**Kick-off: fortune teller for the pier museum**

The pier museum wants a coin-operated animatronic fortune teller: a life-size figure with a crystal ball, in a cabinet. It will stand free in a heated hall among 1920s machines, be watched from all round, and must look like furniture beside them. We build one this year.

**The show**
- Ten motions: the head turns, nods and tilts; the mouth speaks; each forearm sweeps and lifts; each hand rolls.
- The head turns at least 40° each way, and nods 10° forward wherever it points.
- The hands pass over the ball and touch nothing.
- Shows last up to a minute, back to back on busy days.

**Coins**
- Three slots, one for each kind of fortune. They take US quarters (24.3 x 1.75 mm), which the museum sells as tokens.
- Use the 3.5 inch mechanical acceptors that the museum stocks. Refused coins go back to the visitor.
- Attendants empty the cash and clear jams with a key and no tools.

**Safety and strength**
- Visitors must not be able to reach the figure.
- A stop control and an opened service door both halt all motion. Nothing restarts by itself.
- A shove of 200 N, 1.5 m above the floor, must neither tip the cabinet nor break it.
- Staff will lean on the figure while dressing it: 100 N on the face, 50 N on either elbow, pushing backwards.

**Site**
- One 230 V socket, 350 W at most.
- It goes in upright and in one piece, through a door 900 mm wide and 2,200 mm high.
- Two people move it with a trolley: 120 kg at most.

**Cost and making**
This is a middle-priced job. Spend where visitors look. We are a small joinery and machine shop. One machine pays for no moulds or press tools, and two people will assemble it by hand.

**Design reasoning**

The hardest sentence in the brief is that visitors must not reach the figure. A lift drive strong enough for a forearm, 4 N m at stall, nips with 4 / 0.02 = 200 N at 20 mm from its axis. So the booth has to be shut on all four sides and still be clear on all four.

**A cabinet to look through**

I put a square base, 750 over its legs, under a booth of 670 x 655. The booth stands toward the back, which leaves a counter in front for the coin entries. The ledge lies at 955 and the figure's deck at 1,025. The figure ends at the hips, and its eyes come to 1,585 + 71 = 1,656, level with a standing adult.

The base is oak frame and panel: 19 mm boards round 6 mm oak-faced plywood. Solid 19 mm walls would add 6 x 0.67 x 0.202 m² x 13 mm x 700 kg/m³, about 7 kg, and would swell across their width. I need that mass elsewhere.

For the three windows I weigh 4 mm toughened glass against 5 mm polycarbonate. The plastic is (70 x 4³) / (2.4 x 5³) = 15 times as limp. I estimate that 200 N bends a side pane by 2 mm in glass, so the same formula gives the plastic nearly 30. Stretching would hold it to less, but not surely to the 8 mm at which the left fingers pass. Glass it is, 12.9 kg of it, in a silicone channel behind oak beads screwed on from inside. The back is 6 mm clear polycarbonate, because it has to be lifted off for service and has 83 mm of room to the deck. Six pin-hex screws hold it. Its 8 mm holes round M4 screws let it grow with heat.

**Ten axes**

Only head, jaw, forearms and hands move; the shoulders are fixed. All ten drives are hobby servos, which I load for long to a third of stall. I allow 0.5 kg for a forearm with its hand and 1.2 kg for the head.

- *Lift*: 0.5 x 9.81 x 0.18 = 0.9 N m at half the reach, against 1.33 from a 4 N m servo. A tension spring takes part of it.
- *Sweep*: the axis is vertical, so only inertia counts: about 0.02 kg m² x 5 rad/s² = 0.1 N m, against 0.67.
- *Wrist*: a 0.2 kg hand hanging 40 mm off its axis asks 0.08 N m, against 0.18.
- *Nod and tilt*: the head's weight 60 mm off the pivot asks 0.7 N m. Two servos together give 2.7 for the nod and 2.3 for the tilt.
- *Head turn*: inertia alone, about 0.01 kg m² x 20 rad/s² = 0.2 N m, against 1.33.
- *Jaw*: a few hundredths of a newton metre, against 0.5 x 2.3 / 3 = 0.4 through its link.

Nod and tilt servos stacked at the neck pivot would be simpler to program. But each is 54.5 long over its ears, in a neck opening about 94 wide, and they would show. I put them in the chest, on a carrier that turns with the head, and they push two rods: together they nod, opposed they tilt. A servo at stall puts 4 / 0.02 = 200 N into a rod 205 long, where bare M3 buckles near 80 N, so each rod gets a carbon sleeve.

The neck post is 12 mm tempered 42CrMo4 in two 6001 bearings, 62 apart. With 100 N on the face the upper bearing carries 100 x 359 / 62 = 580 N, of 2,360. The post sees 100 x 297 / 170 mm³ = 175 MPa.

The arms are carried in two ways. The right forearm stands on a slotted aluminium upright on the deck. The left one hangs on a steel strut inside its upper arm. For 50 N on an elbow:

- The left strut, 5 mm S355, sees 50 x 232 / 81 mm³ = 143 MPa beside its lower M6 screw.
- The right foot angle, 3 mm S355, sees 50 x 163 / 38 mm³ = 215 MPa across its front screw holes.
- The right spindle, 8 mm, sees about 180 MPa in tempered steel. Its upper 608 bearing carries 50 x 195.5 / 17 = 575 N, of about 1,370.

The shoulder joints clamp steel on steel. Nylon creeps under a bolt, so the shells have screws of their own.

**Making one**

Moulds for glass-fibre shells would each be used once. I have the shells sintered in nylon, 2 to 3 mm thick, and painted; hands and eyes are printed in resin. That lets me build bosses, laps and wells into the shells. Brackets are laser-cut and bent, with tumbled edges where hands or leads touch them. Blocks and shafts are milled and turned from bar. The oak is sawn and routed, and where I can I make a piece symmetrical so that it serves on both hands. Servos, bearings, ball links, hinges, locks, supplies and panes are bought, and the acceptors come from the museum's stock.

**Coins and current**

Each acceptor hangs on two pegs behind two clips, under its entry. A good coin trips a microswitch, then runs down a 30° steel slide to a cash box just inside the locked rear door. Refused coins drop through tubes into a closed runway at 12°, which leads to a cup in the side. The acceptors come out by hand through a locked flap with an opening of 160 x 180.

All ten servos stalled take 28.5 A at 7.5 V, or 214 W. With both 25 W supplies full that makes 264 W, about 310 W from the socket at 85% efficiency. Each servo has its own resettable fuse. Stop button, the switches of rear door and coin flap, and start button lie in series with the servo relay's coil. The flap has a switch of its own because an arm through it reaches the right sweep drive under the deck, about 330 mm away. The price is one more contact that can fail and stop a show. The relay holds itself in, so once dropped it waits for the start button.

The leads of head, chest and left arm climb through a 40 mm hole in the deck to couplers on the spine, with slack loops at neck and elbow. Those of the right forearm have a hole of their own. The whole figure unplugs at one panel that faces the door.

**Putting it together**

Base and booth are glued up separately, with the windows glazed on the bench, and then joined by dowels. I estimate 38 kg for the glazed booth, a lift for two. The figure is built on its deck outside the cabinet. The deck is 560 wide and slides in through the rear opening of 606. The back goes on last, and the figure comes out the same way.

**Against the brief**

- *Door*: met, at 784 x 787 x 2,000.
- *Mass*: met on estimate, at 108 kg. I budgeted 78 kg without glazing and back, and that part has grown to about 89.
- *Power*: met, about 310 W with everything stalled.
- *Ten motions*: met. The head turns 45° each way. Forward nod is 20°, falling to 12° at full turn so that the chin clears the neck.
- *Hands touch nothing*: to be tested. The controller's limits keep them off ball, chest and glass, with no hard stops behind them. The left fingers have 8 mm to the pane, and a forearm has 4 mm to the chest at the very end of its sweep.
- *Reach*: met. The widest gap round the closed openings is 3 mm, over the back. The door's 8 mm vents open into the base, and the coin return into a closed cup.
- *Shove*: met, with modest reserve. The centre of mass lies an estimated 26 behind the middle, so a push on the front tips the cabinet at 1,063 x 349 / 1,500 = 247 N. I estimate 19 MPa in the glass at 200 N, of about 120.
- *Face and elbows*: met for the steel, with at most 215 MPa of 355 in S355, and 216 of 750 in the neck post when the push is at the brow, 91 above the pivot. Missed for the nod servos: there it asks 100 x 0.091 = 9.1 N m, and the two stall at 8. The head needs a hard stop that spares their gears; none is drawn yet.
- *Stop and door*: restart met by the circuit, halting missed. Stop button, rear door and coin flap cut the servos' power. The back has no switch, so the cabinet must be unplugged before it comes off. As that is for service, the back needs a switch in the same circuit before release, which isn't in the model yet. Without power the forearms sink slowly, and a hand may come to rest on the ball. Sinking is still motion, so before release the balance springs must carry enough of each forearm for it to stay up, tried with the power off. For that I have to find how much of the 0.9 N m the lift servo's gears hold by themselves, and a spring that makes up the rest over all 35° of lift.
- *Quarters, three slots, returns*: provided; reliability to be tested. The cup is on the side, so an engraved brass plate on the counter sends visitors to it.
- *Key and no tools*: met for cash; to be tried for the acceptors, the farthest of which hangs about 540 inside the flap; missed for the runway, whose cover is screwed on. Before release it needs catches that turn by hand, and whether an arm gets to them through the flap or the rear door has to be tried. The cover's way off has to be worked out too, as the coin slide above stops its top edge after 19 mm. The model doesn't have these changes yet: it still has the screwed-on runway cover, and springs that take only part of the forearms' weight.
- *Back-to-back shows*: to be tested. I expect 40 W / (2.4 m² x 5 W/m²K) = 3 to 4 K of warming, but servo life is unknown.
- *Looks*: oak outside and clear on all four sides; the museum will judge.
- *Cost*: not costed. Parts and hours have to be priced before we order.

design.py (build123d, millimetres) builds the pieces and their assembly, and ends with product, the parts list, where each made piece names the folder of its shop programs. Its other words: bodies: what moves as one, the first standing still; joins: how the copies of a body hold; joints: a tree, each at 0 in the pose drawn; loops: pins that close a linkage; springs: their two ends; cables: drawn only; order: each copy with the way it comes from, and how far; show: about six seconds of the product at work; yearly: how many are made in a year; spec: the ratings, loads, sizes and flows of such a product; drives: what moves each axis; tools: tool points with their payload. Part 1 of 6:

FILE: design.py
"""Coin-operated fortune teller: a mannequin with ten servo axes in an oak booth. Left and right are the figure's own."""

import functools
import math
from collections import defaultdict
from contextlib import contextmanager
from itertools import accumulate

from build123d import *


# ---------------------------------------------------------------- the cabinet
HEIGHT = 2000
BOARD = 19  # planed oak
PANEL_T, PLY, THICK_PLY = 6, 12, 18
FIT = 0.2  # room for glue
TONGUE_T, TONGUE_L = 7, 12
REBATE = 10
ROUTER_R = 4  # inside corners that the router leaves
DOWEL_D, DOWEL_L, DOWEL_IN_FACE = 8, 30, 11
BASE_W, LEG, RECESS = 750, 64, 12
LEDGE_Z = 955
LEG_H = LEDGE_Z - BOARD
SPAN = BASE_W - 2 * LEG  # between two legs
LEG_AT = (BASE_W - LEG) / 2
FRAME_BACK = BASE_W / 2 - RECESS - BOARD
TOP_RAIL_H, BOTTOM_RAIL_H, STILE_W, CENTRE_STILE_W = 136, 62, 64, 90
FRAME_FOOT, CENTRE_STILE_FOOT = 68, 64
RAIL_Z = LEG_H - TOP_RAIL_H
STILE_L = RAIL_Z - FRAME_FOOT
DOORWAY = SPAN - 2 * STILE_W
BAY = (DOORWAY - CENTRE_STILE_W) / 2
FLOOR_Z = FRAME_FOOT + BOTTOM_RAIL_H
CLEAT_H, CLEAT_L, CLEAT_SCREW_Y = 30, 618, 240
SHELF_SCREW_Y = (CLEAT_SCREW_Y / 2, CLEAT_SCREW_Y)
CLEAT_Z = FLOOR_Z - PLY - CLEAT_H / 2
RUNNER_Z = FRAME_FOOT + RAIL_Z - CLEAT_Z
SHELF_CLEAT_Z = FRAME_FOOT + STILE_L / 2
SHELF_Z, SHELF_FRONT, SHELF_BACK = SHELF_CLEAT_Z + CLEAT_H / 2 + PLY, 90, 305  # the cash shelf, just inside the door
DOOR_W, DOOR_FOOT, DOOR_TOP = SPAN - 2, 100, 840
HINGE_X, HINGE_Z = SPAN / 2 - 0.5, (230, 690)
LOCK_AT = (-225, 470)  # its cam reaches 18 behind the door stile, with 0.7 of play
VENT_L, VENT_W, VENT_PITCH, VENT_Z = 200, 8, 24, (190, 700)
INLET_Z, INLET_PLATE, INLET_WINDOW, INLET_SCREWS = 888, (124, 76, 1.5), (80, 54), (104, 52)
INLET_X, EARTH_AT = -12, (26, -14)
INLET_BOX, INLET_BOX_WALL, INLET_BOX_SCREWS, CORD_DEPTH = (100, 70, 52), 2.5, [(-57, -20), (57, -20)], 34
BUTTON_Z, STOP_X, START_X, BUTTON_HOLE = 750, -86, -162, 22.3  # in the rear panel of the right side; IEC 60947-5-1 holes
# The front panel of the right side has the locked flap to the coin acceptors, and the coin return under that. Places: forward of the middle, and z.
FLAP, FLAP_Z, FLAP_OPENING, OPENING_R = (198, 210), 693, (160, 180), 8
FLAP_HINGE_X, FLAP_HINGE_Z, HINGE_RECESS, FLAP_LOCK_X = DOORWAY / 2 - 1, (630, 756), (64, 29, BOARD - PANEL_T - PLY), 88
STRIKE = (150, 30, BOARD - PANEL_T)  # the flap's cam reaches 18 behind it, with 0.7 of play; its upper end carries the flap's switch
RETURN_AT, RETURN_OPENING, CUP_WALL, CUP_DEPTH, CUP_FLOOR, CUP_RAMP, CUP_SCREW_Z = (207, 514), (54, 60), 2.5, 58, 466, 38, (478, 575)
DOOR_SWITCH_AT, DOOR_SWITCH_D, DOOR_SWITCH_SCREWS = (-180, 826), 12, 28
FLAP_SWITCH_AT = (56.5, 745)  # under the flap's edge, beside the opening
LEDGE_W, LEDGE_FRONT, LEDGE_SEAM, LEDGE_BACK, LEDGE_INNER = 784, -392, -247, 385, 300
SPEAKER_LEAD_HOLE = (-284, 322, 16)  # x, y, diameter
BOOTH_W, BOOTH_FRONT, BOOTH_BACK = 670, -280, 375
POST_W, POST_D, BOOTH_RECESS, POST_DOWEL = 32, 45, 10, (10, 11)
ROOF_OVER, LIPPING = 20, 19
ROOF_Z = HEIGHT - THICK_PLY
POST_H = ROOF_Z - LEDGE_Z
BOOTH_MID, BOOTH_D = (BOOTH_FRONT + BOOTH_BACK) / 2, BOOTH_BACK - BOOTH_FRONT
FRONT_SPAN, SIDE_SPAN = BOOTH_W - 2 * POST_W, BOOTH_D - 2 * POST_D
WINDOW_TOP, SILL_H, FRONT_STILE_W, SIDE_STILE_W = 1840, 45, 37, 50
GLAZING = (10, 6)  # the rebate for glass inside each window: width, depth
WINDOW_FOOT, WINDOW_STILE_Z = LEDGE_Z + SILL_H, (LEDGE_Z + WINDOW_TOP) / 2
WINDOW_W, WINDOW_H = {"Front": FRONT_SPAN - 2 * FRONT_STILE_W, "Side": SIDE_SPAN - 2 * SIDE_STILE_W}, WINDOW_TOP - WINDOW_FOOT
# Three panes and a clear back keep the public's hands from the figure. Each pane lies in a soft gasket that fills the rebate, behind beads that are screwed on from inside
PANE_T, PANE_LAP = 4, 7.5  # toughened glass
GASKET_LIP = 1.2  # the beads squeeze each lip to 1
PANE_W, PANE_H = {kind: wide + 2 * PANE_LAP for kind, wide in WINDOW_W.items()}, WINDOW_H + 2 * PANE_LAP
BEAD_W, BEAD_T, BEAD_GAP, BEAD_PILOT = 36, 6, 0.5, 15
UPRIGHT_BEAD_SCREWS, CROSS_BEAD_SCREWS = [270 * (k - 1.5) for k in range(4)], [200 * (k - 1) for k in range(3)]  # from the middle of stile, sill and header
BOOTH_BACK_PANEL = (BOOTH_W - 10, POST_H - 3, 6)  # stands on the ledge and laps both rear posts, with room to grow under the roof
BACK_HOLE, BACK_WASHER = 8, (4.3, 16, 1.2)  # the holes let the polycarbonate move round its M4 screws; washer: bore, outside, thickness
REAR_HEADER_H = 80
SILL_SCREWS = 260
TAB_Z, TAB_LEG, TAB_W, TAB_T, TAB_HOLE = (1046, 1410, 1770), 28, 14, 1.5, 19
CLINCH_HOLE = 5.4  # for a self-clinching nut M4
BACK_SCREWS = [(s * (FRONT_SPAN / 2 - TAB_HOLE), z - LEDGE_Z) for s in (-1, 1) for z in TAB_Z]
SPEAKER_X, SPEAKER_Z, SPEAKER_D, SPEAKER_SCREWS, SPEAKER_CUT, SPEAKER_RIVET = 237, 1911, 92, 59, 68, 4
COIN_PITCH, COIN_Y, COIN_SLOT_X, COIN_STUDS = 192, -303, 12, 76
COIN_SLOT = (30, 7)  # passes a quarter of 24.3 x 1.75
RETURN_SIGN, RETURN_SIGN_Y = (100, 22, 1), -355
PLUNGER_X, PLUNGER_D, PLUNGER_TOP = -28, 6.4, 46
PLUNGER_TRAVEL, PLUNGER_HOLE = 6, 8
ACCEPTOR, ACCEPTOR_X, ACCEPTOR_DROP, ACCEPTOR_EARS, REJECT_X = (89, 22, 102), -14.5, 12, 101, -40  # 3.5 inch coin mechanism
THROAT_Z = -ACCEPTOR_DROP - ACCEPTOR[2] - 0.5
CHUTE_L, CHUTE_FLANGE, CHUTE_THROAT, CHUTE_ENDS = 38, 4, (2.8, 8), 14  # throat: width, depth
# Each acceptor hangs on two pegs, behind two clips: 20 N push it in, and 30 N pull it out, at a strain of 0.5%.
ACCEPTOR_PEG, CLIP, CLIP_Z, CLIP_PLAY, CLIP_BARB, CLIP_LEAD = (3.1, 5), (2.5, 16), -88, 0.25, 0.7, 30
COIN_SWITCH_AT = (46, THROAT_Z - 20)  # on the far side of the good coin's throat, clear of the refused coins
# Refused coins drop through the slide in a tube, and roll on edge down a closed runway to the return cup.
REJECT_THROAT, TUBE_PLAY = 4, 1.5
RUNWAY_X, RUNWAY_TOP, RUNWAY_FOOT, RUNWAY_SLOPE, RUNWAY_COVER_END = (-343, 340), 735, 568, 12, 200
CHANNEL, CHANNEL_TOP, CHANNEL_EXIT = (36, 7), 700, -312  # width, depth; the height of its middle under the last tube; x
SLIDE_T, SLIDE_SLOPE, SLIDE_W, SLIDE_WALL, SLIDE_HEM, SLIDE_TOP_Z, SLIDE_SCREW_Z, SLIDE_SCREWS = 1, 30, (560, 170), 38, 8, 775, 820, (400, 120)  # pairs: top, foot
CASH_BOX, CASH_BOX_T, CASH_BOX_HEM, HANDLE_PITCH, HANDLE_Z = (200, 170, 60), 1, 8, 96, 34
CASH_BOX_Y, GUIDE_X = SHELF_FRONT + CASH_BOX[1] / 2 + 3 * CASH_BOX_T + 0.5, CASH_BOX[0] / 2 + 2 + BOARD / 2
DECK_Z, DECK_W, DECK_FRONT, DECK_BACK = 1025, 560, -243, 292
DECK_UNDER = DECK_Z - THICK_PLY
BEARER_Y, BEARER_W, BEARER_FOOT, DADO, DECK_SCREW_X = 222, 510, 880, 6, 235
GUARD_AT, GUARD_L, GUARD_H, GUARD_SCREWS = (-178, 282), 156, 28, 96
BALL_D, BALL_Y, STAND_D, STAND_T, STAND_BORE, STAND_SEAT, STAND_CIRCLE = 110, -108, 150, 12, 46, 64, 130
SEAT_R = BALL_D / 2 + 0.04  # the ball is bonded in with clear silicone
BALL_RISE = math.sqrt(SEAT_R ** 2 - (STAND_SEAT / 2) ** 2)  # of its centre, over the stand
BALL_Z = DECK_Z + STAND_T + BALL_RISE
LAMP_HOLE, LAMP_SCREWS = 40, 62
HARNESS_HOLE, ARM_LEAD_HOLE, STAND_LEAD_HOLE = (0, 84, 40), (-252, 250, 16), (66, -8, 10)  # x, y, diameter

# ---------------------------------------------------------------- the electrics
PANEL, PANEL_Y, PANEL_SCREWS = (480, 320), 130, (440, 280)
SERVO_SUPPLY, SERVO_SUPPLY_HOLES = (215, 115, 30), [(x, y) for x in (-75, 75) for y in (-25, 25)]
SMALL_SUPPLY, SMALL_SUPPLY_HOLES = (78, 51, 28), [(-27.5, 0), (27.5, 0)]
SERVO_SUPPLY_AT, SMALL_SUPPLY_AT = (-105, 85), [(-160, -10), (-160, -90)]  # 12 V, then 5 V
MODULES = {"mains block": (50, 22), "relay": (72, 36), "amplifier": (62, 46), "player": (48, 30), "servo controller": (96, 40), "servo fuse": (54, 20)}
MODULE_AT = {"mains block": (75, 130), "relay": (90, 60), "amplifier": (-40, -10), "player": (-40, -90), "servo fuse": (34, 20)}
CORD_GRIP_AT, CORD_GRIP_SCREWS, RAIL_GRIP_X = (160, 130), 20, 170
LOOM_SCREWS, LOOM_CLAMP_H = 120, 7
MODULE_DECK = 5.6  # top of a module's board, on its feet
SERVO_PANEL, SERVO_PANEL_AT, SERVO_PANEL_SCREWS = (240, 270), (110, 795), [(-80, 110), (80, 110)]  # hangs from the rear bearer, facing the door: x, z
CONTROLLER_AT, SERVO_PCB_AT, PANEL_COUPLER_AT, LEAD_SLOT = (-15, -105), (-15, -35), (98, -35), (210, 18, 45)  # on that panel; slot: length, width, height
SERVO_PCB, SERVO_PCB_HOLES, SOCKET_PITCH, SOCKET_Y, SIGNAL_AT, POWER_AT = (170, 80, 2), (160, 70), 15, 10, (0, 33), (-52, -24)
COUPLER, COUPLER_WAYS, COUPLER_PITCH, COUPLER_SCREWS, COUPLER_LUG, COUPLER_AT = (14, 24, 54), 6, 8, 34, 2, (198, 1275)  # on the spine: y, z
PCB, PCB_HOLES, PCB_AT, PCB_RISE = (120, 80, 1.6), (110, 70), (110, -70), 6
PCB_PLUGS = {"supply": (-51, -12), "player": (-52, 14), "voice": (-38, -34), "servos": (-38, 34), "relay": (-20, 34), "eyes": (-4, 34),
             "chest": (12, 34), "ball": (28, 34), "coin 1": (2, -34), "coin 2": (18, -34), "coin 3": (34, -34),
             "stop": (-32, 4), "door": (-19, 4), "start": (-4, 4)}
JST = {"PH": (2, 6), "XH": (2.5, 7), "XA": (2.5, 8), "VH": (3.96, 11)}  # keyed sockets by series: pitch, height
# Series and ways: each kind of lead fits only its own socket. The two lamps share one pin-out, and so do the three coin switches.
PLUG_KEYS = {"supply": ("VH", 2), "chest": ("XH", 2), "ball": ("XH", 2), "servos": ("XH", 3), "player": ("XH", 4), "relay": ("XH", 5),
             "eyes": ("PH", 2), "coin 1": ("PH", 3), "coin 2": ("PH", 3), "coin 3": ("PH", 3), "voice": ("PH", 4),
             "stop": ("XA", 2), "door": ("XA", 3), "start": ("XA", 4)}

# ---------------------------------------------------------------- the mechanism
SHEET, BEND_R, WIDE_R = 3, 3, 6  # WIDE_R: the bends in S355
M3_CLEAR, M4_CLEAR, M5_CLEAR, M6_CLEAR = 3.4, 4.5, 5.5, 6.6
SERVO_CASE, SERVO_AXIS, SERVO_UP, SERVO_DOWN, SERVO_EAR = (40.4, 20), 10.1, 10, 26.7, 2.5  # standard hobby servo
SERVO_MID = SERVO_AXIS - SERVO_CASE[0] / 2
SERVO_HOLES = [(SERVO_MID + x, y) for x in (-24.75, 24.75) for y in (-5, 5)]
SERVO_WINDOW = (41, 20.6)
HORN_TOP, HORN_D, HORN_T, HORN_CIRCLE = 16.5, 22, 3, 16
MICRO_CASE, MICRO_AXIS, MICRO_UP, MICRO_DOWN, MICRO_TOP = (22.8, 12.2), 6.1, 6.8, 15.9, 13.8  # micro servo
MICRO_MID = MICRO_AXIS - MICRO_CASE[0] / 2
MICRO_HOLES = [(MICRO_MID + x, 0) for x in (-13.9, 13.9)]
SPLINE_TEETH, SPLINE_ROOT, SPLINE_TIP = 21, 4.4, 4.8
SHAFT_D, BEARING_D, BEARING_W, BEARING_GAP, BEARING_LIP = 8, 22, 7, 10, 19  # 608 bearings
BLOCK, BLOCK_R = (58, 30, 27), 10
BLOCK_BORE = 2 * BEARING_W + BEARING_GAP
HUB_D, HUB_L, BOSS_D, BOSS_L, FLANGE_T, FLAT = 24, 10, 11.5, 4, 6, 0.5
SPINDLE_D, STUB_D, JOURNAL_D, BEARING_SPACER_D, SPINDLE_IN_HUB = 7.99, 7.98, 7.96, 21.8, 9
SPINDLE_L = BLOCK_BORE + BOSS_L + SPINDLE_IN_HUB
END_PLAY = 0.3  # lets the pin holes of hub and spindle meet; the arm's weight takes it up
HUB_PIN_Z = -BLOCK_BORE - END_PLAY - BOSS_L - HUB_L / 2
# An Oldham coupling lies between each sweep servo and its spindle: it takes 0.5 of offset, and a horn that stands 0.4 higher or lower (0.7 with the end play).
HORN_KEY, HORN_KEY_HOLE, HUB_TONGUE, COUPLING_PLAY = (8, 22, 3), 3.2, (6, 3), 0.05  # key: width, length, height; tongue: width, height
DISC_D, DISC_T, KEY_GROOVE = 22, 9.3, 4.8  # the key's groove clears the heads of its screws
NECK_BEARING, NECK_LIP, NECK_POST_D = (12, 28, 8), 24, 11.99
NECK_BLOCK, NECK_BORE, NECK_BLOCK_SCREWS = (40, 65, 73), 70, [(x, y) for x in (-14, 14) for y in (-16, 36)]
NECK_HUB_D, NECK_BOSS_D, NECK_HUB_CIRCLE = 30, 15.5, 22
NECK_SPACER, NECK_SLEEVE = (13, 16), (24, 27.8)  # bore, outside: between the inner rings, and between the outer ones
SPACER_L, SWEEP_SPACER_L = 25, 35
CRANK_R, LONG_CRANK_R, CRANK_HUB = 20, 28, 25
BALL_STAND_OFF, SOCKET_L, ROD_START, SLEEVE_L = 5.5, 18, 9, 164
NECK_Y, NECK_SHELF_Z, NECK_Z, TILT_Z = 145, 1315, 1585, 1380
SPINE, SPINE_WALL, SPINE_Y, SPINE_TOP = 25, 3, 188, 1448  # SPINE_Y: its front face
FOOT, FOOT_T, FOOT_HOLES, FOOT_Y = 100, 6, 80, 166
NECK_BOLT_Z, COVER_SCREW_Z, CHEST_SCREW_Z = (1255, 1295), (1275, 1385), 1435
SHOULDER_Z, SHOULDER_BAR, SHOULDER_ENDS, SHOULDER_LEAD = 1441, (6, 40), (-168, 181), (158, 1440, 16)  # lead hole: y, z, diameter
# The left arm hangs on steel alone: two M6 hold the strut on the shoulder bar, and two the bar on the spine's head. At 8 kN each, the strut's pair bears
# 29 N m by friction and the spine's 72, where 50 N across the elbow and the arm's weight ask 13 and 16. The shells have screws of their own.
SPINE_HEAD, BOLT_ACCESS = (84, 5), 11.5
SPINE_BOLTS, STRUT_BOLTS = [(x, SHOULDER_Z) for x in (-30, 30)], [(172, SHOULDER_Z + z) for z in (-12, 12)]
RIGHT_ARM_SCREWS, LEFT_ARM_SCREWS = [(158, SHOULDER_Z + z) for z in (-8, 8)], [(179, 1408), (192, 1350)]  # from the middle, and z
BOSS_SEAT = 4  # nylon under a screw's head
BACK_COVER, BACK_COVER_Z = (190, 170), 1330
HIP_BOSSES = [(-60, -88), (60, -88), (-85, 63), (85, 63)]
YAW_LINK, CHEST_LAMP_X, CHEST_LAMP_SCREWS = 76, -58, 30
ROD_X = 17
CARRIER_Z = NECK_SHELF_Z - SHEET + BOSS_L + HUB_L
TILT_EARS_X = ROD_X + BALL_STAND_OFF + SHEET + HORN_TOP
CROSS_HUB, CROSS_END, CROSS_PIN = 10, 20, 15  # universal joint, 16 x 40, bore 8
POST_FOOT = NECK_SHELF_Z - SHEET - NECK_BORE - 5.5
POST_L = NECK_Z - CROSS_HUB - 0.5 - POST_FOOT
HEAD_SEAT, HEAD_PLATE_T, HEAD_PLATE_BACK, HEAD_SCREW = 37, 2, 27, (37, 29)  # from the neck pivot
HEAD_YOKE_X = ROD_X + BALL_STAND_OFF
HEAD_PLATE_FRONT, HEAD_PLATE_W, HEAD_RAIL, HEAD_RAIL_PLAY = -32, 87, 4, 0.4
HATCH_Y, HATCH_MAGNETS, HATCH_PEGS = 32, [(-36, 14), (36, 14), (0, 135)], [(-51, 100), (51, 100)]
HATCH_LUG = (13, 14)  # across, and through the seam
JAW_PIVOT, JAW_SERVO, JAW_LINK, JAW_LINK_DIP, JAW_PLAY = (-35, 26), (2, 66), 54, 17, 0.8
JAW_BALL = (JAW_SERVO[0] - JAW_LINK * math.cos(math.radians(JAW_LINK_DIP)), JAW_SERVO[1] + CRANK_R - JAW_LINK * math.sin(math.radians(JAW_LINK_DIP)))
JAW_EARS_X = BALL_STAND_OFF + SHEET + HORN_TOP
JAW_BUSH = (3, 6, 4, 9, 1.5)  # bore, outside, length, flange, its thickness
JAW_HUB = HEAD_YOKE_X - JAW_PLAY / 2 - JAW_BUSH[4]
YOKE_IN, YOKE_W, YOKE_DROP, YOKE_OFFSET, SPRING_ARM = 25, 28, 35, 8, 19
BAR_X = YOKE_IN - HORN_TOP  # the face under the lift servo's ears
BAR_H, BAR_TAIL, BAR_END, BAR_SCREW = 32, 21, -128, (-120, 10)
BAR_WAIST = (39, 84, 11)  # room for a finger on the yoke's side: from, to, depth
IDLER_X, IDLER_BEARING, IDLER_SEAT = BAR_X - SHEET - SPACER_L, (3, 10, 4), 9.99  # F623
SPRING_X, SPRING_EYE, ANCHOR_L = 17.5, (-100, 9), 13
WRIST_BACK, WRIST_FRONT, NOSE_SCREWS, WRIST_GAP = -150, -190, 28, 1
WRIST_BUSH, BUSH_PRESS = (8, 12, 12, 16, 2), 0.08
HAND_COLLAR, HAND_SOCKET, HAND_SCREW_Y, HAND_SCREW_SEAT = 12, 8.5, -211, 8
STUD_BACK, STUD_D, STUD_FLAT, STUD_TIP = -158.6, 11, -198, -217
STUD_SHOULDER = WRIST_FRONT - WRIST_BUSH[4] + WRIST_BUSH[2] + 0.1
STRUT_T, STRUT_W = 5, 28  # 50 N on the elbow gives about 140 MPa in the strut, beside its lower screw
LEAD_NOTCH = (3.8, 4.2)  # width, depth: lets the lift servo's lead through the forearm bar

# ---------------------------------------------------------------- the arms as they stand
RIGHT_ELBOW, RIGHT_SWEEP, RIGHT_LIFT = (-211, 165, 1200), 14, 7
LEFT_ELBOW, LEFT_SWEEP, LEFT_LIFT = (211, 170, 1197), 7, -9
SWEEP_PLATE, SWEEP_PLATE_SCREWS = 90, 74
TURNTABLE_Z = DECK_Z + BOSS_L + FLANGE_T
UPRIGHT, UPRIGHT_FOOT, UPRIGHT_Y, UPRIGHT_SLOT = (32, 6, 116), 5, -24, (43, 112, 6.5)
FOOT_BOLTS, HEAD_BOLTS = (15, 34), (21, 33)  # from the outer face of each angle
STRUT_Z = LEFT_ELBOW[2] + YOKE_DROP + BOSS_L + FLANGE_T + END_PLAY  # top of the strut's foot

# ---------------------------------------------------------------- faces of bought fittings
HINGE, HINGE_KNUCKLE, HINGE_HOLE_X, HINGE_HOLES, HINGE_THREAD = (56, 60, 8), 10, 18, (-17, 17), 7  # screwed from behind: nothing can be undone from outside
LOCK_D, LOCK_FLAT, LOCK_L, LOCK_CAM, LOCK_SPOT, LOCK_SINK = 19, 16, 30, 40, 26, 1.5  # cam lock
INLET_CUT, INLET_PITCH, STOP_H, START_H = (27.5, 47.5), 40, 39, 15

# ---------------------------------------------------------------- the mannequin's skin
# Rows: z, middle x, half width, y of the front, y of the widest line, y of the back, fullness (2 is an ellipse), rise per y.
# Swells, on both sides of the front: x, z, reach across, reach up, reach down, height.
TORSO_WALL = 3
WAIST_Z = 155  # hips and chest are two prints
SEAM_X = 140  # flat faces of the shoulder seams
NECK_RIM_Z = 500
SHOULDER_HOLE, ARM_HOLE = (107, 30, 469, 7), (170, -8, 261, 2)  # on the left shoulder, and over the right elbow: x, y, z, diameter
TORSO = [
    (0, 0, 148, -100, -26, 85, 2.4, 0), (35, 0, 148, -99, -24, 87, 2.4, 0), (78, 0, 136, -92, -19, 85, 2.3, 0),
    (115, 0, 119, -86, -12, 81, 2.3, 0), (WAIST_Z, 0, 110, -81, -6, 79, 2.3, 0), (195, 0, 114, -80, -2, 80, 2.4, 0),
    (240, 0, 123, -80, 2, 84, 2.5, 0), (295, 0, 132, -75, 8, 91, 2.6, 0), (352, 0, 136, -68, 14, 95, 2.6, 0),
    (379, 0, 141, -63, 19, 93, 2.6, 0.05), (402, 0, 152, -57, 23, 89, 2.6, 0.12), (424, 0, 159, -51, 25, 83, 2.5, 0.2),
    (440, 0, 154, -47, 25, 76, 2.2, 0.28), (451, 0, 134, -45, 24, 70, 2, 0.33), (460, 0, 102, -43, 21, 65, 2, 0.38),
    (472, 0, 75, -42, 15, 60, 2, 0.44), (487, 0, 57, -42, 9, 56, 2, 0.49), (NECK_RIM_Z, 0, 50, -42, 6, 52, 2, 0.52),
    (512, 0, 48, -43, 5, 51, 2, 0.52)]
TORSO_SWELLS = [
    (74, 292, 76, 112, 56, 42, 1.8),  # bust; the last number rounds the crown
    (62, 218, 55, 34, 50, 5),  # lower ribs
    (0, 190, 22, 90, 110, -3),  # middle line
    (0, 75, 85, 70, 75, 5),  # belly
    (104, 78, 36, 50, 60, 4),  # hip bones
    (42, 437, 44, 11, 13, 3), (92, 444, 44, 10, 13, 3),  # collar bones
    (0, 449, 18, 18, 15, -4)]  # pit of the neck
ARM_WALL = 2.5
RIGHT_ARM = [
    (254, 175, 32, -8, 25, 58, 2.1, 0), (300, 171, 33, -10, 25, 60, 2.1, 0), (356, 164, 34, -12, 25, 63, 2.1, 0),
    (395, 156, 39, -15, 25, 65, 2.2, 0), (422, 149, 40, -17, 25, 65, 2.2, 0), (440, 143, 37, -10, 25, 58, 2.1, 0),
    (451, 137, 30, 1, 25, 49, 2, 0), (458, 130, 15, 14, 25, 36, 2, 0)]
LEFT_ARM = [
    (222, 202, 36, -11, 25, 61, 2.2, 0), (280, 198, 37, -12, 25, 62, 2.2, 0), (345, 187, 36, -13, 25, 64, 2.1, 0),
    (388, 167, 43, -15, 25, 65, 2.3, 0), (422, 156, 47, -17, 25, 65, 2.3, 0), (442, 149, 44, -10, 25, 58, 2.1, 0),
    (453, 140, 36, 2, 25, 48, 2, 0), (459, 132, 18, 14, 25, 36, 2, 0)]
FOREARM_WALL = 2
FOREARM_L = 195  # lift axis to wrist
# On the yoke's side the shell is cut back, so that its rim stays 25 from the upright and from the left upper arm: room for a finger (ISO 13854).
FOREARM_SCOOP, FOREARM_SCOOP_R = [(30, 6), (68, -2), (90, -31)], 20  # from the lift axis, and height
FOREARM_RIBS, FOREARM_RIB_L = (-104, -58), 12  # on the yoke's side, and on the other
FOREARM = [(32, 0, 31, -30, 0, 30, 2.3, 0), (62, 0, 31, -30, 0, 30, 2.3, 0), (110, 0, 28, -27, 0, 27, 2.3, 0),
           (155, 0, 25, -22, 0, 22, 2.5, 0), (FOREARM_L, 0, 23, -19, 0, 19, 2.4, 0)]
HEAD_WALL, HEAD_ROOM = 2.5, (-36, 150)
HEAD = [  # from the neck pivot
    (-43, 0, 20, -88, -64, -20, 2, 0), (-39, 0, 32, -97, -58, 0, 2, 0), (-31, 0, 44, -101, -50, 20, 2, 0),
    (-20, 0, 53, -102, -42, 36, 2, 0), (-5, 0, 59, -102, -36, 48, 2.1, 0), (10, 0, 63, -104, -32, 56, 2.1, 0),
    (30, 0, 66, -102, -28, 63, 2.2, 0), (50, 0, 68, -99, -24, 68, 2.3, 0), (70, 0, 69, -97, -20, 71, 2.4, 0),
    (95, 0, 69, -96, -18, 70, 2.35, 0), (115, 0, 65, -90, -17, 63, 2.2, 0), (135, 0, 53, -76, -17, 47, 2.05, 0),
    (147, 0, 37, -59, -17, 28, 2, 0), (153, 0, 20, -40, -17, 7, 2, 0), (155, 0, 4, -22, -17, -12, 2, 0)]
FACE_SWELLS = [
    (0, 58, 13, 36, 24, 6), (0, 45, 14, 26, 14, 13, 2), (10, 41, 10, 13, 9, 6, 2),  # bridge, tip and wings of the nose
    (32, 91, 30, 18, 14, 2), (23, 74, 22, 18, 20, -5), (30, 72, 22, 15, 13, 4),  # brow, socket, lids
    (44, 46, 26, 20, 38, 4),  # cheekbone
    (7, 13, 17, 9, 8, 4, 2), (0, 2, 23, 8, 10, 6, 2),  # lips
    (0, -9, 22, 7, 7, -1.5), (0, -25, 26, 16, 16, 4)]  # chin
JAW_LINE = [(-84, -44), (-45, -35), (-8, -14), (22, 2), (80, 12)]  # the open underside of the head: y, z
THROAT, THROAT_FRONT, THROAT_R = (72, 24), -51, 5  # the floor under the cheeks ends square at this opening, a full wall thick
EAR_AT, EAR_FLARE, EAR_LEAN = (66, -14, 38), 32, 12
EAR = [(-28, 0, 1, -3, -1, 1, 2, 0), (-25, 0, 3, -8, -1, 6, 2.4, 0), (-14, 0, 4.5, -12, 1, 13, 2.8, 0), (2, 0, 5, -14, 3, 20, 3, 0),
       (16, 0, 5, -13, 4, 21, 3, 0), (25, 0, 3.5, -6, 4, 15, 2.4, 0), (28, 0, 1, 1, 4, 7, 2, 0)]
EAR_HOLLOW = [(-15, 5, 1, 0, 2, 4, 2, 0), (-11, 5, 4, -4, 2, 8, 2, 0), (2, 5, 6, -7, 4, 15, 2.4, 0), (15, 5, 4.5, -5, 5, 16, 2.4, 0),
              (21, 5, 1, 2, 5, 8, 2, 0)]
EYE_AT, EYE_TURN = (29, -84, 71), 16  # middle of the flat seat behind each lid
EYE_W, EYE_H, EYE_RISE = 26, 11, 8
MOUTH_Z, MOUTH_CORNER_Z = 9, 5
NOSTRIL, NOSTRIL_D = (7, -107, 35.5), 7
CHIN_W, CHIN_GAP, CHIN_BACK = 46, 1, -70
# Hands, from the wrist, with the fingers toward -y: the palm's rows lie along the forearm; a finger is x, y, z, radius.
RIGHT_PALM = [(0, 0, 23, -18, 0, 18, 2.3, 0), (18, -1, 23, -19, -2, 15, 2.2, 0), (42, -8, 28, -26, -11, 6, 2.1, 0),
              (66, -21, 30, -32, -20, -6, 2.4, 0), (80, -23, 26, -33, -24, -14, 2.8, 0), (88, -22, 17, -30, -26, -21, 2.5, 0)]
RIGHT_FINGERS = [
    [(-1, -48, -11, 8), (-3, -80, -20, 9.5), (-5, -102, -36, 8), (-8, -126, -55, 7.2), (-11, -148, -73, 6.2)],
    [(-13, -50, -10, 8), (-21, -85, -20, 9.5), (-27, -118, -42, 8), (-29, -140, -70, 7.4), (-28, -151, -92, 6.4)],
    [(-22, -50, -13, 8), (-35, -80, -23, 9), (-40, -110, -46, 7.5), (-39, -125, -68, 6.6), (-37, -131, -84, 5.8)],
    [(-25, -44, -15, 7), (-44, -66, -26, 8), (-52, -79, -43, 7), (-53, -87, -58, 6.2), (-54, -94, -72, 5.4)],
    [(4, -16, -4, 11), (11, -40, -18, 13), (17, -68, -32, 9.5), (19, -88, -40, 8.2), (21, -104, -44, 6.8)]]
LEFT_PALM = [(0, 0, 23, -18, 0, 18, 2.3, 0), (18, 0, 24, -19, -2, 15, 2.3, 0), (42, 3, 32, -24, -8, 8, 2.4, 0),
             (66, 11, 35, -30, -17, -4, 2.8, 0), (82, 14, 32, -33, -23, -15, 3, 0), (88, 13, 22, -30, -26, -22, 2.5, 0)]
LEFT_FINGERS = [
    [(-9, -54, -13, 8), (-12, -84, -23, 9.5), (-12, -116, -44, 8), (-11, -138, -57, 7.2), (-10, -158, -69, 6)],
    [(6, -56, -12, 8), (7, -88, -21, 9.5), (10, -124, -42, 8), (12, -148, -60, 7.2), (13, -164, -76, 6.2)],
    [(19, -56, -14, 8), (24, -84, -23, 9), (29, -116, -45, 7.5), (31, -138, -63, 6.6), (32, -151, -77, 5.8)],
    [(27, -50, -15, 7), (39, -76, -26, 8), (46, -100, -44, 7), (49, -116, -58, 6.2), (51, -127, -70, 5.4)],
    [(-6, -16, -4, 11), (-21, -42, -20, 13), (-33, -74, -39, 9.5), (-36, -94, -49, 8), (-38, -110, -56, 6)]]
NAIL_R, NAIL_RISE = 0.75, 0.9  # of the tip's radius; over the tip
RING_JOINT, RING_W, RING_T = 2, 4, 1.2  # the rings sit at the third point of their fingers
BEAD_D, BEADS, BRACELET_Y = 9, 22, 6


# ================================================================ modelling aids
def blend(rows, steps, t):
    """The row at t (0 to 1) on curves that pass through all rows and never overshoot them."""
    rates = [[(v - u) / h for u, v in zip(a, b)] for a, b, h in zip(rows, rows[1:], steps)]
    slopes = [rates[0], *([2 * p * q / (p + q) if p * q > 0 else 0 for p, q in zip(a, b)] for a, b in zip(rates, rates[1:])), rates[-1]]
    s, k = t * sum(steps), 0
    while k < len(steps) - 1 and s > steps[k]:
        s, k = s - steps[k], k + 1
    u, h = s / steps[k], steps[k]
    return [(1 + 2 * u) * (1 - u) ** 2 * a + u * (1 - u) ** 2 * h * p + u * u * (3 - 2 * u) * b + u * u * (u - 1) * h * q
            for a, b, p, q in zip(rows[k], rows[k + 1], slopes[k], slopes[k + 1])]


def outline(row, swells, count, crowd):
    """Points round one row, from the middle of the back; crowd draws them toward the front."""
    z, x0, half, front, mid, back, full, rise = row
    points = []
    for k in range(count):
        a = 2 * math.pi * k / count
        a += crowd * math.sin(a)
        u, v = math.sin(a), math.cos(a)
        r = (abs(u) ** full + abs(v) ** full) ** (-1 / full)
        x, y = half * u * r, mid + v * r * ((back - mid) if v > 0 else (mid - front))
        high, out = z + rise * y, 0
        for sx, sz, across, up, down, height, *crown in swells if v < 0 else ():
            for side in {sx, -sx}:
                near = 1 - ((x - side) / across) ** 2 - ((high - sz) / (up if high > sz else down)) ** 2
                out += height * max(near, 0) ** (crown[0] if crown else 2.5)
        y -= out * math.sin(min(1, -v * r / 0.6) * math.pi / 2) ** 2
        points.append(Vector(x0 + x, y, z + rise * y))
    return points


def ring(points):
    return Wire(Edge.make_spline(points, periodic=True, parameters=list(range(len(points) + 1))))


def skin(rows, swells=(), wall=0, pitch=10, count=24, crowd=0, span=None, past=(1, 1)):
    """A smooth solid through rows, between the heights of span. With wall: the room inside it, which runs past each end by past."""
    steps = [math.hypot(b[0] - a[0], max(abs(b[k] - a[k]) for k in (2, 3, 5))) for a, b in zip(rows, rows[1:])]
    run = [*accumulate(steps, initial=0)]
    t0, t1 = (next((run[k] + steps[k] * (z - a[0]) / (b[0] - a[0])) / run[-1] for k, (a, b) in enumerate(zip(rows, rows[1:])) if z <= b[0])
              for z in span or (rows[0][0], rows[-1][0]))
    levels = max(round((t1 - t0) * run[-1] / pitch), 6)
    grid = [outline(blend(rows, steps, t0 + (t1 - t0) * i / levels), swells, count, crowd) for i in range(levels + 1)]
    if wall:
        inner = []
        for i, level in enumerate(grid):
            along = [b - a for a, b in zip(grid[max(i - 1, 0)], grid[min(i + 1, levels)])]
            inward = [(level[(k + 1) % count] - level[k - 1]).cross(along[k]).normalized() for k in range(count)]
            points = [p + n * wall for p, n in zip(level, inward)]
            if i in (0, levels):  # the ends stay flat
                z, *_, rise = blend(rows, steps, t1 if i else t0)
                z += past[1] if i else -past[0]
                points = [p + d * ((z + rise * p.Y - p.Z) / (d.Z - rise * d.Y)) for p, d in zip(points, along)]
            inner.append(points)
        grid = inner
    return Solid.make_loft([ring(points) for points in grid])


def forward(solid):
    """Lays a solid that was lofted upward along the forearm: its z becomes -y."""
    return solid.rotate(Axis.X, 90)


def finger(joints):
    """A tapering finger with a round tip."""
    steps = [math.dist(a[:3], b[:3]) for a, b in zip(joints, joints[1:])]
    spots = [blend(joints, steps, k / 10) for k in range(11)]
    centres = [Vector(s[:3]) for s in spots]
    ways = [(centres[min(k + 1, 10)] - centres[max(k - 1, 0)]).normalized() for k in range(11)]
    discs = [(c, w, s[3]) for c, w, s in zip(centres, ways, spots)]
    tip, way, r = discs.pop()
    discs += [(tip + way * r * (1.2 * math.sin(math.radians(a)) - 0.7), way, r * math.cos(math.radians(a))) for a in (10, 35, 58, 78)]
    return Solid.make_loft([Wire.make_circle(r, Plane(c, x_dir=Vector(0, 0, 1).cross(w).cross(w), z_dir=w)) for c, w, r in discs])


def nail(joints):
    """An oval that stands out of the back of a finger's tip."""
    (*before, _), (*tip, r) = joints[-2:]
    way = (Vector(tip) - Vector(before)).normalized()
    back = way.cross(Vector(0, 0, 1)).cross(way).normalized()
    with BuildPart(mode=Mode.PRIVATE) as oval:
        with BuildSketch(Plane(Vector(tip) - way * r + back * (r - NAIL_R * r + NAIL_RISE), x_dir=way, z_dir=way.cross(back))):
            SlotCenterToCenter(r, 2 * NAIL_R * r)
            Rectangle(6 * r, 2 * r, align=(Align.CENTER, Align.MAX), mode=Mode.INTERSECT)
        revolve(axis=Axis(Vector(tip) + back * (r - NAIL_R * r + NAIL_RISE), way))
    return oval.part


LOW, HIGH = (Align.CENTER, Align.CENTER, Align.MIN), (Align.CENTER, Align.CENTER, Align.MAX)
ON_EDGE = (Align.CENTER, Align.MIN, Align.MIN)
RIGHT, BACK, UP = Vector(1, 0, 0), Vector(0, 1, 0), Vector(0, 0, 1)
SIDES = (-1, 1)


def facing(point, way, across=None):
    """The place at point whose z runs along way, and whose x runs along across."""
    return Plane(origin=point, x_dir=across, z_dir=way).location


def grid(w, h, z=0):
    return [(x * w / 2, y * h / 2, z) for x in SIDES for y in SIDES]


def circle_of(d, count, start=0):
    return [(d / 2 * math.cos(a), d / 2 * math.sin(a)) for a in (math.radians(start + 360 * k / count) for k in range(count))]


def slab(x0, x1, y0, y1, z0, z1):
    return Solid.make_box(abs(x1 - x0), abs(y1 - y0), abs(z1 - z0), Plane((min(x0, x1), min(y0, y1), min(z0, z1))))


def rod(start, way, d, length):
    return Solid.make_cylinder(d / 2, length, Plane(origin=start, z_dir=way))


def drilled(start, way, d, depth):
    """A blind hole with the drill's point."""
    end = Vector(start) + Vector(way) * depth
    return rod(start, way, d, depth).fuse(Solid.make_cone(d / 2, 0, 0.3 * d, Plane(origin=end, z_dir=way)))


def bend(middle, out, width, up=1, t=SHEET, r=BEND_R, angle=90):
    """A bend in sheet that lies square to z: middle is on the inner face, where the flat ends; it turns up or down."""
    along = Vector(out).cross(UP) * up
    face = Face.make_rect(width, t, Plane(Vector(middle) - UP * (up * t / 2), x_dir=along, z_dir=out))
    return Solid.revolve(face, angle, Axis(Vector(middle) + UP * (up * r), along))


def hem(middle, out, width, t, leg):
    """An open hem that turns outward and down: middle is on the outer face of an upright wall, where that ends."""
    plane = Plane(origin=middle, x_dir=out, z_dir=Vector(out).cross(UP))
    with BuildSketch(plane) as shape:
        with Locations((t, 0)):
            Circle(2 * t)
            Circle(t, mode=Mode.SUBTRACT)
            Rectangle(4 * t, 3 * t, align=(Align.CENTER, Align.MAX), mode=Mode.SUBTRACT)
        with Locations((2 * t, 0)):
            Rectangle(t, leg, align=(Align.MIN, Align.MAX))
    return extrude(shape.sketch, amount=width / 2, both=True, mode=Mode.PRIVATE)


def turned(profile):
    """A solid of revolution about z, from (radius, z) corners."""
    return Solid.revolve(Face(Wire.make_polygon([(r, 0, z) for r, z in profile])), 360, Axis.Z)


def star(teeth, root, tip):
    return [p for pair in zip(circle_of(tip, teeth), circle_of(root, teeth, 180 / teeth)) for p in pair]


# ================================================================ the cabinet
# Boards lie along x with their inner face on z = 0.
SHOULDER = (BOARD - TONGUE_T) / 2
GROOVE_W, GROOVE_D = TONGUE_T + FIT, TONGUE_L + 1
LEG_LINE, POST_LINE = RECESS + BOARD / 2 - LEG / 2, BOOTH_RECESS + BOARD / 2  # middles of the grooves
GROOVE_FOOT, REAR_GROOVE_FOOT = FRAME_FOOT - 1, POST_H - REAR_HEADER_H - 1
HOUSING_W, HOUSING_FOOT, RELIEF_IN = THICK_PLY + FIT, BEARER_FOOT - RAIL_Z, 2.5
DOWEL_IN_END = DOWEL_L - DOWEL_IN_FACE


def screw_holes(places, d):
    """Countersunk clearance holes for wood screws of diameter d."""
    with Locations(*places):
        CounterSinkHole(d / 2 + 0.25, d, counter_sink_angle=90)


def pilots(points, way, d, depth):
    return [drilled(p, way, round(0.7 * d, 1), depth) for p in points]


def tenoned_rail(length, high):
    with BuildPart() as rail:
        Box(length, high, BOARD, align=ON_EDGE)
        with Locations((0, 0, SHOULDER)):
            Box(length + 2 * TONGUE_L, high, TONGUE_T, align=ON_EDGE)
    return rail.part


def tongued_stile(length, wide):
    """The tongue lies at -y."""
    with BuildPart() as stile:
        Box(length, wide, BOARD, align=ON_EDGE)
        add(slab(-length / 2, length / 2, -TONGUE_L, 0, SHOULDER, SHOULDER + TONGUE_T))
    return stile.part

def groove(face, z0, z1):
    """Runs along z from its round end at z0; face has its origin on the groove's middle line and its y along z."""
    with BuildSketch(Plane(face)) as shape:
        with Locations((0, (z0 + z1 + GROOVE_W) / 2)):
            SlotCenterToCenter(z1 + GROOVE_W - z0, GROOVE_W, rotation=90)
    return extrude(shape.sketch, amount=-GROOVE_D, mode=Mode.PRIVATE)


@functools.cache
def make_leg():
    """The front leg at -x: its grooves face +x and +y."""
    grooves = [groove(face, GROOVE_FOOT, LEG_H) for face in (facing((LEG / 2, LEG_LINE, 0), RIGHT, BACK), facing((LEG_LINE, LEG / 2, 0), BACK, -RIGHT))]
    with BuildPart() as leg:
        Box(LEG, LEG, LEG_H, align=LOW)
        add([*grooves, drilled((0, 0, LEG_H), -UP, DOWEL_D, DOWEL_IN_END + 1)], mode=Mode.SUBTRACT)
    return leg.part


def make_hinge_leg():
    across = LEG_AT - HINGE_X - HINGE_HOLE_X
    with BuildPart() as leg:
        add(make_leg())
        add([rod((across, -LEG / 2, z + dz), BACK, M5_CLEAR, LEG) for z in HINGE_Z for dz in HINGE_HOLES], mode=Mode.SUBTRACT)
    return leg.part


@functools.cache
def rebated_rail():
    with BuildPart() as rail:
        add(tenoned_rail(SPAN, TOP_RAIL_H))
        Box(SPAN, REBATE, PANEL_T, align=ON_EDGE, mode=Mode.SUBTRACT)
    return rail.part


def make_top_rail():
    blank = rebated_rail()
    with BuildPart() as rail:
        add(blank)
        add(pilots([(s * SLIDE_SCREWS[0] / 2, SLIDE_SCREW_Z - RAIL_Z, 0) for s in SIDES], UP, 2.9, 13), mode=Mode.SUBTRACT)
    return rail.part


def make_side_rail():
    with BuildPart() as rail:
        add(rebated_rail())
        with BuildSketch():  # housings for the deck bearers, with reliefs in their corners
            with Locations(*[(s * BEARER_Y, HOUSING_FOOT) for s in SIDES]):
                Rectangle(HOUSING_W, TOP_RAIL_H, align=(Align.CENTER, Align.MIN))
                with Locations(*[(s * (HOUSING_W / 2 - RELIEF_IN), RELIEF_IN) for s in SIDES]):
                    Circle(ROUTER_R)
        extrude(amount=DADO, mode=Mode.SUBTRACT)
    return rail.part


def make_rear_rail():
    with BuildPart() as rail:
        add(tenoned_rail(SPAN, TOP_RAIL_H))
        with BuildSketch():
            with Locations((0, INLET_Z - RAIL_Z)):
                RectangleRounded(*INLET_WINDOW, ROUTER_R)
            with Locations((-DOOR_SWITCH_AT[0], DOOR_SWITCH_AT[1] - RAIL_Z)):
                Circle(DOOR_SWITCH_D / 2)
        extrude(amount=BOARD, mode=Mode.SUBTRACT)
        add(pilots([(x - DOOR_SWITCH_AT[0], DOOR_SWITCH_AT[1] - RAIL_Z, 0) for x, _ in circle_of(DOOR_SWITCH_SCREWS, 2)], UP, 2.9, 13), mode=Mode.SUBTRACT)
        add(pilots([(-RAIL_GRIP_X, INLET_Z - RAIL_Z + s * CORD_GRIP_SCREWS / 2, 0) for s in SIDES], UP, 2.9, 12), mode=Mode.SUBTRACT)
        add(pilots([(x, INLET_Z - RAIL_Z + y, 0) for x, y in INLET_BOX_SCREWS], UP, 2.9, 13), mode=Mode.SUBTRACT)
        add(pilots([(x, INLET_Z - RAIL_Z + y, BOARD) for x, y, _ in grid(*INLET_SCREWS)], -UP, 2.9, 14), mode=Mode.SUBTRACT)
    return rail.part


@functools.cache
def make_edge_stile():
    with BuildPart() as stile:
        add(tongued_stile(STILE_L, STILE_W))
        with Locations((0, STILE_W - REBATE)):
            Box(STILE_L, REBATE, PANEL_T, align=ON_EDGE, mode=Mode.SUBTRACT)
    return stile.part


def make_side_stile():
    with BuildPart() as stile:
        add(make_edge_stile())
        add(pilots([(s * (RUNNER_Z - CLEAT_Z) / 2, STILE_W / 2, 0) for s in (-1, 0, 1)], UP, 4, 13), mode=Mode.SUBTRACT)
    return stile.part


def make_flap_stile():
    """Its foot lies at -x. The flap's hinges are let into its face, and the return cup is screwed to its back."""
    length, wide, deep = HINGE_RECESS
    with BuildPart() as stile:
        add(make_edge_stile())
        add(pilots([(z - SHELF_CLEAT_Z, STILE_W / 2, 0) for z in (CLEAT_Z, SHELF_CLEAT_Z)], UP, 4, 13), mode=Mode.SUBTRACT)
        add(pilots([(z - SHELF_CLEAT_Z, STILE_W / 2, 0) for z in CUP_SCREW_Z], UP, 2.9, 12), mode=Mode.SUBTRACT)
        with BuildSketch(Plane.XY.offset(BOARD)), Locations(*[(z - SHELF_CLEAT_Z, STILE_W) for z in FLAP_HINGE_Z]):
            RectangleRounded(length, 2 * wide, ROUTER_R)
        extrude(amount=-deep, mode=Mode.SUBTRACT)
        add([rod((z + dz - SHELF_CLEAT_Z, SPAN / 2 - FLAP_HINGE_X - HINGE_HOLE_X, 0), UP, M5_CLEAR, BOARD) for z in FLAP_HINGE_Z for dz in HINGE_HOLES], mode=Mode.SUBTRACT)
    return stile.part


def make_door_stile():
    """Its foot lies at -x. It has no rebate: the lock's cam bears on its whole inner face."""
    blank = tongued_stile(STILE_L, STILE_W)
    with BuildPart() as stile:
        add(blank)
        add(drilled((BOTTOM_RAIL_H / 2 - STILE_L / 2, STILE_W, BOARD / 2), -BACK, DOWEL_D, DOWEL_L / 2 + 1), mode=Mode.SUBTRACT)
    return stile.part


def make_centre_stile():
    length = RAIL_Z - CENTRE_STILE_FOOT
    with BuildPart() as stile:
        add(slab(0, length, -CENTRE_STILE_W / 2, CENTRE_STILE_W / 2, PANEL_T, BOARD))
        add(slab(0, length + REBATE - FIT, REBATE - CENTRE_STILE_W / 2, CENTRE_STILE_W / 2 - REBATE, 0, PANEL_T))
    return stile.part


def make_bottom_rail():
    with BuildPart() as rail:
        with Locations((0, 0, PANEL_T)):
            Box(BAY, BOTTOM_RAIL_H, BOARD - PANEL_T, align=ON_EDGE)
        Box(BAY + 2 * (REBATE - FIT), BOTTOM_RAIL_H - REBATE, PANEL_T, align=ON_EDGE)
    return rail.part


def make_door_sill():
    with BuildPart() as rail:
        Box(DOORWAY, BOTTOM_RAIL_H, BOARD, align=ON_EDGE)
        add([drilled((s * DOORWAY / 2, BOTTOM_RAIL_H / 2, BOARD / 2), RIGHT * -s, DOWEL_D, DOWEL_L / 2 + 1) for s in SIDES], mode=Mode.SUBTRACT)
    return rail.part


def make_panel():
    with BuildPart() as panel:
        Box(RAIL_Z - FLOOR_Z + 2 * REBATE - 1, BAY + 2 * REBATE - 1, PANEL_T, align=LOW)
    return panel.part


BAY_X, BAY_Z = (CENTRE_STILE_W + BAY) / 2, (RAIL_Z + FLOOR_Z) / 2


def make_button_panel():
    blank = make_panel()
    with BuildPart() as panel:
        add(blank)
        with Locations(*[(BUTTON_Z - BAY_Z, -BAY_X - x, PANEL_T) for x in (STOP_X, START_X)]):
            Hole(BUTTON_HOLE / 2)
    return panel.part


def make_service_panel():
    blank, rim = make_panel(), CUP_WALL + 0.4
    with BuildPart() as panel:
        add(blank)
        with BuildSketch():
            with Locations((FLAP_Z - BAY_Z, 0)):
                RectangleRounded(*FLAP_OPENING, OPENING_R, rotation=90)
            with Locations((RETURN_AT[1] - BAY_Z, BAY_X - RETURN_AT[0])):
                RectangleRounded(*[size + 2 * rim for size in RETURN_OPENING], OPENING_R + rim, rotation=90)
            with Locations((FLAP_SWITCH_AT[1] - BAY_Z, BAY_X - FLAP_SWITCH_AT[0])):
                Circle(DOOR_SWITCH_D / 2)
        extrude(amount=PANEL_T, mode=Mode.SUBTRACT)
    return panel.part


def make_flap_strike():
    """With the panel it is as thick as the rear rail, so that the same switch fits."""
    x, y = FLAP_SWITCH_AT[1] - FLAP_Z, BAY_X - FLAP_OPENING[0] / 2 - FLAP_SWITCH_AT[0]
    with BuildPart() as strike:
        Box(*STRIKE, align=ON_EDGE)
        add(rod((x, y, 0), UP, DOOR_SWITCH_D, STRIKE[2]), mode=Mode.SUBTRACT)
        add(pilots([(x + dx, y, 0) for dx, _ in circle_of(DOOR_SWITCH_SCREWS, 2)], UP, 2.9, 12), mode=Mode.SUBTRACT)
    return strike.part


def make_cleat():
    with BuildPart() as cleat:
        Box(CLEAT_L, CLEAT_H, BOARD, align=LOW)
        screw_holes([(s * (SPAN - STILE_W) / 2, 0, BOARD) for s in SIDES], 4)
        add(pilots([(s * y, CLEAT_H / 2, BOARD / 2) for s in SIDES for y in SHELF_SCREW_Y], -BACK, 4, 20), mode=Mode.SUBTRACT)
        add(pilots([(x, y, BOARD) for x, y in circle_of(LOOM_SCREWS, 2)], -UP, 2.9, 11), mode=Mode.SUBTRACT)
    return cleat.part


CLEAT_X = FRAME_BACK - BOARD / 2


def make_floor():
    inside, notch = FRAME_BACK - 1, SPAN / 2 - 1.5
    with BuildPart() as floor:
        with BuildSketch() as shape:
            Rectangle(2 * inside, 2 * notch)
            Rectangle(2 * notch, 2 * inside)
            fillet([v for v in shape.vertices() if abs(v.X) < notch + 0.1 and abs(v.Y) < notch + 0.1], ROUTER_R)
        extrude(amount=PLY)
        screw_holes(grid(2 * CLEAT_X, 2 * CLEAT_SCREW_Y, PLY), 4)
        add(pilots([(x, PANEL_Y + y, PLY) for x, y, _ in grid(*PANEL_SCREWS)], -UP, 4, 9), mode=Mode.SUBTRACT)
    return floor.part


def make_cash_shelf():
    with BuildPart() as shelf:
        add(slab(1 - FRAME_BACK, FRAME_BACK - 1, SHELF_FRONT, SHELF_BACK, 0, PLY))
        screw_holes([(s * CLEAT_X, y, PLY) for s in SIDES for y in SHELF_SCREW_Y], 4)
        add(pilots([(s * SLIDE_SCREWS[1] / 2, SHELF_FRONT, PLY / 2) for s in SIDES], BACK, 2.9, 14), mode=Mode.SUBTRACT)
    return shelf.part


def make_box_guide():
    with BuildPart() as guide:
        Box(CASH_BOX[1], BOARD, BOARD, align=LOW)
    return guide.part


def make_bearer():
    """Its foot lies on y = 0."""
    reach, step = FRAME_BACK + DADO - FIT, LEG_H - BEARER_FOOT - 1
    with BuildPart() as bearer:
        with BuildSketch() as shape:
            Rectangle(2 * reach, step, align=(Align.CENTER, Align.MIN))
            Rectangle(BEARER_W, DECK_UNDER - BEARER_FOOT, align=(Align.CENTER, Align.MIN))
            fillet([v for v in shape.vertices() if abs(v.Y - step) < 0.1 and abs(v.X) < reach - 1], ROUTER_R)
        extrude(amount=THICK_PLY)
        add(pilots([(s * DECK_SCREW_X, DECK_UNDER - BEARER_FOOT, THICK_PLY / 2) for s in SIDES], -BACK, 4, 24), mode=Mode.SUBTRACT)
        add(pilots([(SERVO_PANEL_AT[0] - x, SERVO_PANEL_AT[1] + y - BEARER_FOOT, 0) for x, y in SERVO_PANEL_SCREWS], UP, 4, 14), mode=Mode.SUBTRACT)
    return bearer.part


def door_fittings(lock, hinge_holes):
    """In a door that lies on z = 0: the lock's hole, whose flats keep it from turning, and those of the hinges' screws."""
    with BuildSketch(mode=Mode.PRIVATE) as hole, Locations(lock):
        RectangleRounded(LOCK_D + 0.4, LOCK_FLAT + FIT, ROUTER_R - 0.5)
    sunk = turned([(0, 0), (5.7, 0), (M5_CLEAR / 2, 5.7 - M5_CLEAR / 2), (M5_CLEAR / 2, PLY), (0, PLY)])  # ISO 10642 M5
    return [extrude(hole.sketch, amount=PLY, mode=Mode.PRIVATE), rod((*lock, PLY), -UP, LOCK_SPOT, LOCK_SINK), *[sunk.moved(Pos(at)) for at in hinge_holes]]


def make_door():
    """Seen from behind the cabinet, with its foot on y = 0."""
    cuts = door_fittings((-LOCK_AT[0], LOCK_AT[1] - DOOR_FOOT), [(HINGE_HOLE_X - HINGE_X, z + dz - DOOR_FOOT) for z in HINGE_Z for dz in HINGE_HOLES])
    with BuildPart() as door:
        with BuildSketch():
            Rectangle(DOOR_W, DOOR_TOP - DOOR_FOOT, align=(Align.CENTER, Align.MIN))
            with Locations(*[(0, z - DOOR_FOOT) for z in VENT_Z]), GridLocations(0, VENT_PITCH, 1, 3):
                SlotOverall(VENT_L, VENT_W, mode=Mode.SUBTRACT)
        extrude(amount=PLY)
        add(cuts, mode=Mode.SUBTRACT)
    return door.part


def make_flap():
    """Lies on the service panel, at the top of its bay."""
    cuts = door_fittings((FLAP_LOCK_X - BAY_X, 0), [(FLAP_HINGE_X - HINGE_HOLE_X - BAY_X, z + dz - FLAP_Z) for z in FLAP_HINGE_Z for dz in HINGE_HOLES])
    with BuildPart() as flap:
        Box(*FLAP, PLY, align=LOW)
        add(cuts, mode=Mode.SUBTRACT)
    return flap.part


POST_DOWEL_X = BOOTH_W / 2 - POST_DOWEL[0]
POST_DOWEL_Y = (BOOTH_FRONT + POST_DOWEL[1], BOOTH_BACK - POST_DOWEL[1])
SIDE_SILL_X = BOOTH_W / 2 - BOOTH_RECESS - BOARD / 2
FRONT_SILL_Y = BOOTH_FRONT + BOOTH_RECESS + BOARD / 2
COIN_X = (-COIN_PITCH, 0, COIN_PITCH)


def make_front_ledge():
    with BuildPart() as ledge:
        add(slab(-LEDGE_W / 2, LEDGE_W / 2, LEDGE_FRONT, LEDGE_SEAM, 0, BOARD))
        with BuildSketch(), Locations(*[(x, COIN_Y) for x in COIN_X]):
            with Locations((COIN_SLOT_X, 0)):
                SlotOverall(COIN_SLOT[0] + 2, COIN_SLOT[1])
            with GridLocations(COIN_STUDS, 0, 2, 1):
                Circle(M4_CLEAR / 2)
            with Locations((PLUNGER_X, 0)):
                Circle(PLUNGER_HOLE / 2)
        extrude(amount=BOARD, mode=Mode.SUBTRACT)
        screw_holes([facing((s * SILL_SCREWS / 2, FRONT_SILL_Y, 0), -UP) for s in SIDES], 4)
        for s in SIDES:
            add([drilled((s * LEG_AT, -LEG_AT, 0), UP, DOWEL_D, DOWEL_IN_FACE + 1),
                 drilled((s * POST_DOWEL_X, POST_DOWEL_Y[0], BOARD), -UP, DOWEL_D, DOWEL_IN_FACE + 1)], mode=Mode.SUBTRACT)
    return ledge.part


def make_left_ledge():
    with BuildPart() as ledge:
        add(slab(LEDGE_INNER, LEDGE_W / 2, LEDGE_SEAM, LEDGE_BACK, 0, BOARD))
        screw_holes([facing((SIDE_SILL_X, BOOTH_MID + s * SILL_SCREWS / 2, 0), -UP) for s in SIDES], 4)
        add([drilled((LEG_AT, LEG_AT, 0), UP, DOWEL_D, DOWEL_IN_FACE + 1),
             drilled((POST_DOWEL_X, POST_DOWEL_Y[1], BOARD), -UP, DOWEL_D, DOWEL_IN_FACE + 1)], mode=Mode.SUBTRACT)
    return ledge.part


def make_right_ledge():
    left = make_left_ledge()
    with BuildPart() as ledge:
        mirror(left, about=Plane.YZ)
    return ledge.part


def make_rear_ledge():
    """Shuts the base behind the rear bearer."""
    x, y, d = SPEAKER_LEAD_HOLE
    with BuildPart() as ledge:
        add(slab(FIT / 2 - LEDGE_INNER, LEDGE_INNER - FIT / 2, BEARER_Y + THICK_PLY / 2, LEDGE_BACK, 0, BOARD))
        with Locations((x, y, BOARD)):
            Hole(d / 2)
    return ledge.part


def booth_post(groove_from):
    """Its outer corner lies on z; the front frame's groove, at +x, begins at groove_from."""
    grooves = [groove(facing((POST_W, POST_LINE, 0), RIGHT, BACK), groove_from, POST_H), groove(facing((POST_LINE, POST_D, 0), BACK, -RIGHT), -GROOVE_W, POST_H)]
    with BuildPart() as post:
        add(slab(0, POST_W, 0, POST_D, 0, POST_H))
        add([*grooves, drilled((*POST_DOWEL, 0), UP, DOWEL_D, DOWEL_IN_END + 1), drilled((*POST_DOWEL, POST_H), -UP, DOWEL_D, DOWEL_IN_END + 1)], mode=Mode.SUBTRACT)
    return post.part


def make_front_post():
    return booth_post(-GROOVE_W)


def make_left_rear_post():
    blank = booth_post(REAR_GROOVE_FOOT)
    with BuildPart() as post:
        add(blank)
        add(pilots([(POST_W, TAB_HOLE, z - LEDGE_Z) for z in TAB_Z], -RIGHT, 3, 16), mode=Mode.SUBTRACT)
    return post.part


def make_right_rear_post():
    left = make_left_rear_post()
    with BuildPart() as post:
        mirror(left, about=Plane.YZ)
    return post.part
